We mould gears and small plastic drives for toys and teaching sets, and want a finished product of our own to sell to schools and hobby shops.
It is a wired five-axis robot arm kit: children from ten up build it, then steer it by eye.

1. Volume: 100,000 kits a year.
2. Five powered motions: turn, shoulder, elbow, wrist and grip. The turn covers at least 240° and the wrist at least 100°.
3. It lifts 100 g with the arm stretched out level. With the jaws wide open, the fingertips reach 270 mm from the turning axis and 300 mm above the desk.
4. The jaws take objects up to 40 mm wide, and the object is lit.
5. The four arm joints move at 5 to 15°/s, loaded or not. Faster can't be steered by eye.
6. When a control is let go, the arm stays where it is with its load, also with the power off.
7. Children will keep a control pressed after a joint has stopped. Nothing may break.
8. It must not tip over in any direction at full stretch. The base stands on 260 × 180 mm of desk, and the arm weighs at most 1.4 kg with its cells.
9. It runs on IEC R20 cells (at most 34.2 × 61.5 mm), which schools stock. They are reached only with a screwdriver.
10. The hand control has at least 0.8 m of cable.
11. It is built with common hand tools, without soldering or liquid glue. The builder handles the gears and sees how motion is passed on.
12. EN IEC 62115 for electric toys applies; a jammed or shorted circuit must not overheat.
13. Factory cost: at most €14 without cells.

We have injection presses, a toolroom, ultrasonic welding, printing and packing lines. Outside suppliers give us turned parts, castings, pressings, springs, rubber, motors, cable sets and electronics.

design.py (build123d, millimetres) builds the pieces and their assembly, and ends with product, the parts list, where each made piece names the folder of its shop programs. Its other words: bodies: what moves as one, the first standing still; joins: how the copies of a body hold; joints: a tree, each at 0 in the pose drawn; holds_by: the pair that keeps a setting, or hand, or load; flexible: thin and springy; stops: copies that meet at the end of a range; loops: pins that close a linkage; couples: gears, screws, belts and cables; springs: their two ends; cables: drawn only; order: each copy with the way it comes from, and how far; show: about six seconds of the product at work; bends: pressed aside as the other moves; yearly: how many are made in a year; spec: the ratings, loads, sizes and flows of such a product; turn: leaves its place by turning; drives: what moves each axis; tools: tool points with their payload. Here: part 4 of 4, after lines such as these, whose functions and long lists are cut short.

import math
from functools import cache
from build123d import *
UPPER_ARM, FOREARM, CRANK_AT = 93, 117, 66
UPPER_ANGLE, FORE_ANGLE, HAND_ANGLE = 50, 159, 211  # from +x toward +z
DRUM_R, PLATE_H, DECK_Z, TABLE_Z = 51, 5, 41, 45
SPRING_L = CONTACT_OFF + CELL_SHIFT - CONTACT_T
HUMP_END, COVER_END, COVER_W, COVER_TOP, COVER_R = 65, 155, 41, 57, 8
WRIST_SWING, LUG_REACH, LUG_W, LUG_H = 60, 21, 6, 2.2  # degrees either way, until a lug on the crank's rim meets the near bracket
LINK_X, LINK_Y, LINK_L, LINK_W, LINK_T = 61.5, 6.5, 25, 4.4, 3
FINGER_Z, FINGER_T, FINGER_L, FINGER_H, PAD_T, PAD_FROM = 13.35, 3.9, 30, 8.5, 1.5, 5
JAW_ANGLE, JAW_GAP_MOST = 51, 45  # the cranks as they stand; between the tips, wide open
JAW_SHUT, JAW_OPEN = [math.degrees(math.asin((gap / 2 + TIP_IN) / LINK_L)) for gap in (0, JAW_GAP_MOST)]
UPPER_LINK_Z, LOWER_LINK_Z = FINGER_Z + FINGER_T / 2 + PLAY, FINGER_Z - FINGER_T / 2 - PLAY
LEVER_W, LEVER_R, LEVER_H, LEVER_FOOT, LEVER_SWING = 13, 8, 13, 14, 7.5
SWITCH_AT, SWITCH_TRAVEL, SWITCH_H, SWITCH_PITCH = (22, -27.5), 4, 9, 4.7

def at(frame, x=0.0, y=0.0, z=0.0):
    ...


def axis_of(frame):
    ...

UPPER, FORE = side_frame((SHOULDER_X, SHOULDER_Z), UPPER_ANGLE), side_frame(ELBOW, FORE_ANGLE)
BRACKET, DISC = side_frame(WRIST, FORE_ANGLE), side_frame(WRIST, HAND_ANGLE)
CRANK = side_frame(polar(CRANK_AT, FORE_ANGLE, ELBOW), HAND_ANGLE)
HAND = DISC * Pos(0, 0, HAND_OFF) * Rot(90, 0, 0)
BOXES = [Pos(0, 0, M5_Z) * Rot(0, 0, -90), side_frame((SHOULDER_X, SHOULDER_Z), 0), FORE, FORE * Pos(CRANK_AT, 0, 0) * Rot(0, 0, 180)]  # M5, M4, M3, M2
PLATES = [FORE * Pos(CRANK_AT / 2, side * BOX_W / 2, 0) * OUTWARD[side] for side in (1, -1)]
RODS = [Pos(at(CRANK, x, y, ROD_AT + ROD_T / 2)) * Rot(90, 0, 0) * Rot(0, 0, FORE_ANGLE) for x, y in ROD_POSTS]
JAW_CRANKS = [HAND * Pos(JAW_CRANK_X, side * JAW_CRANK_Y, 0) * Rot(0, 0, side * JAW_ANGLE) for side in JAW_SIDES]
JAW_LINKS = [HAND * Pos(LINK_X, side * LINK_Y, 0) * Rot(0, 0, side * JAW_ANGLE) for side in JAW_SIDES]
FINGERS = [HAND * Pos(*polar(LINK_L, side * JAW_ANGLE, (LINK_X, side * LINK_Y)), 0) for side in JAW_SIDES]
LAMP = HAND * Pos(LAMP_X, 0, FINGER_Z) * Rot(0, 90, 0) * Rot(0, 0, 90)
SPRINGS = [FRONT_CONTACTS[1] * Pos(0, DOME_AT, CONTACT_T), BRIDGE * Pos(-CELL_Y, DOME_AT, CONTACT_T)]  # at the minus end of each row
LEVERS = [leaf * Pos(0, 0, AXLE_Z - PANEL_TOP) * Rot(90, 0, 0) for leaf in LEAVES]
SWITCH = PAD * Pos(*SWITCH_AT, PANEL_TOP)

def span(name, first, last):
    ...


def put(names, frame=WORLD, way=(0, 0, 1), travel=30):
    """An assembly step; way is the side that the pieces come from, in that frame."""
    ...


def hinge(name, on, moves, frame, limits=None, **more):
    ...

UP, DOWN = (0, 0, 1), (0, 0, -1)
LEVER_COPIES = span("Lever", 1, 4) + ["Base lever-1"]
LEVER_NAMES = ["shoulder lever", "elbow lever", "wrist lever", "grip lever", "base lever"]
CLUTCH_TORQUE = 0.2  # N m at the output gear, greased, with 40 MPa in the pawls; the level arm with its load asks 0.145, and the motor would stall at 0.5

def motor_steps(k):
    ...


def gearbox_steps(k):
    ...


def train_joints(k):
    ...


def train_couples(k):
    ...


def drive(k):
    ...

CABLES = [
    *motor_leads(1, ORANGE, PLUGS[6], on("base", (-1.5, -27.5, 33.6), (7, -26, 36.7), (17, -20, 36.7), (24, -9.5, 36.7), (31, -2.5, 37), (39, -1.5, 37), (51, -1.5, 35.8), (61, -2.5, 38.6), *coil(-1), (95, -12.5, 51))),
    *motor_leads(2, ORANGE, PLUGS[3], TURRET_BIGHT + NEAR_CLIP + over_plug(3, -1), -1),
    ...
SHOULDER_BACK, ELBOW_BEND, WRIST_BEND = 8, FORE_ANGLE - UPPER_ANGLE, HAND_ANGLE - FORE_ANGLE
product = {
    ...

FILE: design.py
    "joints": [
        hinge("base", "base", "turret", BOXES[0], [-135, 135]),
        hinge("shoulder", "turret", "upper arm", UPPER, [SHOULDER_BACK - UPPER_ANGLE, SHOULDER_BACK + 180 - UPPER_ANGLE]),
        hinge("elbow", "upper arm", "forearm", FORE, [-150 - ELBOW_BEND, 150 - ELBOW_BEND]),
        hinge("wrist", "forearm", "hand", DISC, [-WRIST_SWING - WRIST_BEND, WRIST_SWING - WRIST_BEND]),
        hinge("wrist crank", "forearm", "wrist crank", CRANK),
        hinge("lower rod", "wrist crank", "lower rod", RODS[0]),
        hinge("upper rod", "wrist crank", "upper rod", RODS[1]),
        hinge("grip", "hand", "far crank", JAW_CRANKS[1] * Pos(0, 0, UPPER_LINK_Z), [JAW_ANGLE - JAW_OPEN, JAW_ANGLE - JAW_SHUT]),
        hinge("near crank", "hand", "near crank", JAW_CRANKS[0] * Pos(0, 0, UPPER_LINK_Z)),
        *[hinge(f"{side} link", "hand", f"{side} link", link * Pos(0, 0, FINGER_Z)) for side, link in zip(("near", "far"), JAW_LINKS)],
        *[hinge(f"{side} finger", f"{side} crank", f"{side} finger", crank * Pos(LINK_L, 0, UPPER_LINK_Z)) for side, crank in zip(("near", "far"), JAW_CRANKS)],
        *[joint for k in range(1, 6) for joint in train_joints(k)],
        *[hinge(name, "base", name, lever * Rot(0, 90, 0), [-LEVER_SWING, LEVER_SWING]) for name, lever in zip(LEVER_NAMES, LEVERS)],
        {"name": "lamp switch", "type": "slide", "on": "base", "moves": "lamp switch", "at": at(SWITCH, 0, 0, SWITCH_H), "axis": axis_of(SWITCH * Rot(0, 90, 0)), "range": [0, SWITCH_TRAVEL],
         "holds_by": ["Lamp switch lever-1", "Lamp switch-1"]},
    ],
    "loops": [
        *[{"between": [name, "hand"], "at": at(rod, FOREARM - CRANK_AT), "axis": axis_of(rod)} for name, rod in zip(("lower rod", "upper rod"), RODS)],
        *[{"between": [f"{side} link", f"{side} finger"], "at": at(f, 0, 0, FINGER_Z), "axis": axis_of(f)} for side, f in zip(("near", "far"), FINGERS)],
    ],
    "couples": [
        {"follows": "near crank", "drive": "grip", "ratio": -1, "between": ["Near jaw crank-1", "Far jaw crank-1"]},
        *[couple for k in range(1, 6) for couple in train_couples(k)],
    ],
    "stops": [
        *[{"joint": "wrist", "at": end - WRIST_BEND, "between": ["Wrist crank-1", "Near bracket-1"]} for end in (-WRIST_SWING, WRIST_SWING)],
        {"joint": "grip", "at": JAW_ANGLE - JAW_OPEN, "between": ["Far jaw crank-1", "Gripper top-1"]},
        {"joint": "grip", "at": JAW_ANGLE - JAW_SHUT, "between": ["Finger pad-1", "Finger pad-2"]},
        # A lever stops on the board with the wing of its leaf between them
        *[{"joint": name, "at": end, "between": [copy, "Controller board-1"]} for name, copy in zip(LEVER_NAMES, LEVER_COPIES) for end in (-LEVER_SWING, LEVER_SWING)],
        *[{"joint": "lamp switch", "at": end, "between": ["Lamp switch lever-1", "Lamp switch-1"]} for end in (0, SWITCH_TRAVEL)],
    ],
    "springs": [{"copy": f"Cell spring-{k}", "from": ["base", at(spring)], "to": ["base", at(spring, 0, 0, SPRING_L)]} for k, spring in enumerate(SPRINGS, 1)],
    "bends": [[f"Contact leaf-{k}", copy] for k, copy in enumerate(LEVER_COPIES, 1)],
    "drives": [drive(k) for k in range(1, 6)],  # peak is where the clutch slips; speed is that without load, and falls by a third at the rated torque
    "tools": [{"on": "Gripper top-1", "at": at(HAND, LINK_X + LINK_L + FINGER_L, 0, FINGER_Z), "payload_kg": 0.1}],  # between the tips of the shut fingers
    # Rails: four LR20 cells in series, tapped in the middle: +3 V (red) and -3 V (black) about the tap (orange). Each rail has a resettable fuse under the base board that holds 2 A and trips at 3.5
    # The most that a rail or the tap carries is 2.9 A, with all five motors stalled on it: 3 V over their 0.5 ohm and the 0.55 ohm of two cells, fuse, leads and cable.
    # Plugs bear 3 A and more; the leads and the cores of the flat cable are 0.22 mm2 and bear 3.5 A.
    # The base board passes both rails to cores 8 and 7 of the flat cable. Each lever's leaf puts one of them on its motor's core, and all motors return to the tap.
    # M1 gripper: core 2, yellow lead. M2 wrist: core 3, blue. M3 elbow: core 4, blue. M4 shoulder: core 5, orange. M5 base: core 1, orange, inside the base.
    # Each motor draws 0.25 A free, 0.7 A when its clutch slips and 1.2 A stalled. Lamp: slide switch and 10 ohms, core 6, red lead, 20 mA at most from +3 V.
    # There are no brakes, encoders or stop button: the worms hold the pose, and a lever that is let go cuts its motor.
    "cables": CABLES,
    "order": [
        {"put": ["Base-1"]},
        gearbox_steps(1), put("@gearbox 1", travel=40),
        *[put(ring, travel=45) for ring in span("Base ring", 1, 3)],
        put("Cell contact-1", travel=40),
        {"group": "minus contact", "steps": [{"put": ["Cell contact-2"]}, put("Cell spring-1", SPRINGS[0], UP, 5)]}, put("@minus contact", travel=40),
        {"group": "bridge", "steps": [{"put": ["Bridge contact-1"]}, put("Cell spring-2", SPRINGS[1], UP, 5)]}, put("@bridge", travel=40),
        put("Drum top-1"), put(span("Drum screw", 1, 3)),
        *[put(cell, travel=45) for cell in span("Cell", 1, 4)],
        put("Joint gear-1"), put("Turntable-1"), put("Washer-1"), put("Pivot screw-1"),
        {"group": "turret", "steps": [
            {"put": ["Shoulder mount-1"]}, gearbox_steps(2), put("@gearbox 2"), put(span("Washer", 2, 3), way=DOWN), put(span("Shoulder screw", 1, 2), way=DOWN)]},
        put("@turret"), put(span("Mount screw", 1, 4)),
        put("Battery lid-1"), put(span("Lid screw", 1, 3)), put(span("Wire clip", 1, 2)),
        {"group": "board", "steps": [
            {"put": ["Base board-1"]}, put([*span("Header", 1, 5), *span("Flat header", 1, 2), "Battery socket-1", "Cable socket-1"], travel=15)]},
        put("@board"), put(span("Board screw", 1, 3)), put([*span("Lead plug", 6, 7), "Battery plug-1"], way=(-1, 0, 0), travel=10),
        {"put": ["Board cover-1"], "turn": {"at": [COVER_END, 0, TABLE_Z], "axis": [0, 1, 0], "angle": 16}, "path": [[-2.5, 0, 0], [0, 0, 30]]},
        put("Cover screw-1"),
        {"group": "forearm", "steps": [
            {"put": ["Forearm plate-1"]}, gearbox_steps(3), put("@gearbox 3", PLATES[0], DOWN), gearbox_steps(4), put("@gearbox 4", PLATES[0], DOWN),
            put(span("Plate screw", 1, 4), PLATES[0]), put("Forearm plate-2", PLATES[1]), put(span("Plate screw", 5, 8), PLATES[1]),
            put("Near bracket-1", FORE), put(span("Bracket screw", 1, 2), FORE), put("Far bracket-1", FORE, DOWN), put(span("Bracket screw", 3, 4), FORE, DOWN),
            put("Wire clip-3", FORE, DOWN), put(span("Joint gear", 3, 4), FORE), put("Wrist crank-1", FORE), put("Pivot screw-4", FORE)]},
        put("Joint gear-2", FORE), put("Upper link-2", FORE, DOWN), put("Pivot screw-5", FORE, DOWN),
        put("@forearm", FORE, travel=45), put("Pivot screw-6", FORE, DOWN), put("Upper link-1", FORE), put(span("Pivot screw", 2, 3), FORE),
        {"group": "gripper", "steps": [
            {"put": ["Gripper top-1"]},
            *[put(names, HAND, DOWN) for names in ("Output gear-4", ["Gear pin-9", "Short gear pin-1"], "Blue gear-5", "Grey gear-10", "Grey gear-5", "Brown gear-5")],
            motor_steps(5), put("@motor 5", HAND, DOWN), put("Gripper bottom-1", HAND, DOWN), put(span("Gripper screw", 1, 4), HAND, DOWN),
            put("Near jaw crank-1", HAND), put("Linkage screw-1", HAND), put("Far jaw crank-1", HAND), put("Gripper screw-5", HAND),
            {"group": "near finger", "steps": [{"put": ["Near finger-1"]}, put("Finger pad-1", HAND, (0, -1, 0), 10)]}, put("@near finger", HAND, DOWN), put("Finger screw-3", HAND),
            {"group": "far finger", "steps": [{"put": ["Far finger-1"]}, put("Finger pad-2", HAND, (0, 1, 0), 10)]}, put("@far finger", HAND, DOWN), put("Finger screw-4", HAND, DOWN),
            put(span("Lower jaw link", 1, 2), HAND, DOWN), put(span("Upper jaw link", 1, 2), HAND), put([*span("Linkage screw", 2, 3), *span("Finger screw", 1, 2)], HAND),
            {"group": "lamp", "steps": [{"put": ["Lamp holder-1"]}, put("Lamp-1", LAMP, DOWN, 20)]}, put("@lamp", HAND), put("Top plate-1", HAND)]},
        put("@gripper", FORE, DOWN, 50), put("Wrist disc-1", FORE), put("Pivot screw-7", FORE), put("Wrist screw-1", HAND, DOWN, 15),
        put(span("Wrist rod", 1, 2), FORE), put(span("Rod screw", 1, 4), FORE),
        put(span("Lead plug", 1, 5), travel=20), put("Cable plug-1", way=(1, 0, 0), travel=20),
        {"group": "controller", "steps": [  # built upside down: the levers lie in the top's channels while the other half is lowered onto them
            {"put": ["Controller top-1"]}, put(LEVER_COPIES, way=DOWN),
            {"group": "lower half", "steps": [
                {"put": ["Controller bottom-1"]},
                {"group": "panel", "steps": [{"put": ["Controller board-1"]}, put(["Lamp switch-1", "Lamp switch lever-1"], travel=10)]}, put("@panel"),
                put(span("Contact leaf", 1, 5)), put(span("Leaf screw", 1, 5))]},
            put("@lower half", way=DOWN, travel=35), put(span("Controller screw", 1, 4), way=DOWN)]},
        put("@controller", travel=40),
    ],
    "show": [
        {"move": {"lamp switch": SWITCH_TRAVEL}, "light": True, "seconds": 0.4},
        {"move": {"shoulder": 42, "elbow": -2, "shoulder lever": LEVER_SWING}, "seconds": 1.2},
        {"move": {"grip": 40, "shoulder lever": 0, "grip lever": LEVER_SWING}, "seconds": 0.7},
        {"move": {"shoulder": 20, "elbow": -50, "wrist": -65, "grip lever": 0, "elbow lever": -LEVER_SWING}, "seconds": 1.2},
        {"move": {"base": 75, "elbow lever": 0, "base lever": LEVER_SWING}, "seconds": 1.2},
        {"move": {"shoulder": 42, "elbow": -2, "wrist": 0, "base lever": 0}, "seconds": 1},
        {"move": {"grip": 0}, "seconds": 0.6},
        {"move": {"base": 0, "shoulder": 0, "elbow": 0}, "seconds": 1.2},
    ],
    "spec": {"grams": 658 + 4 * 140, "volts": 6, "loads": [{"joint": "grip", "newton_metres": CLUTCH_TORQUE}]},
}
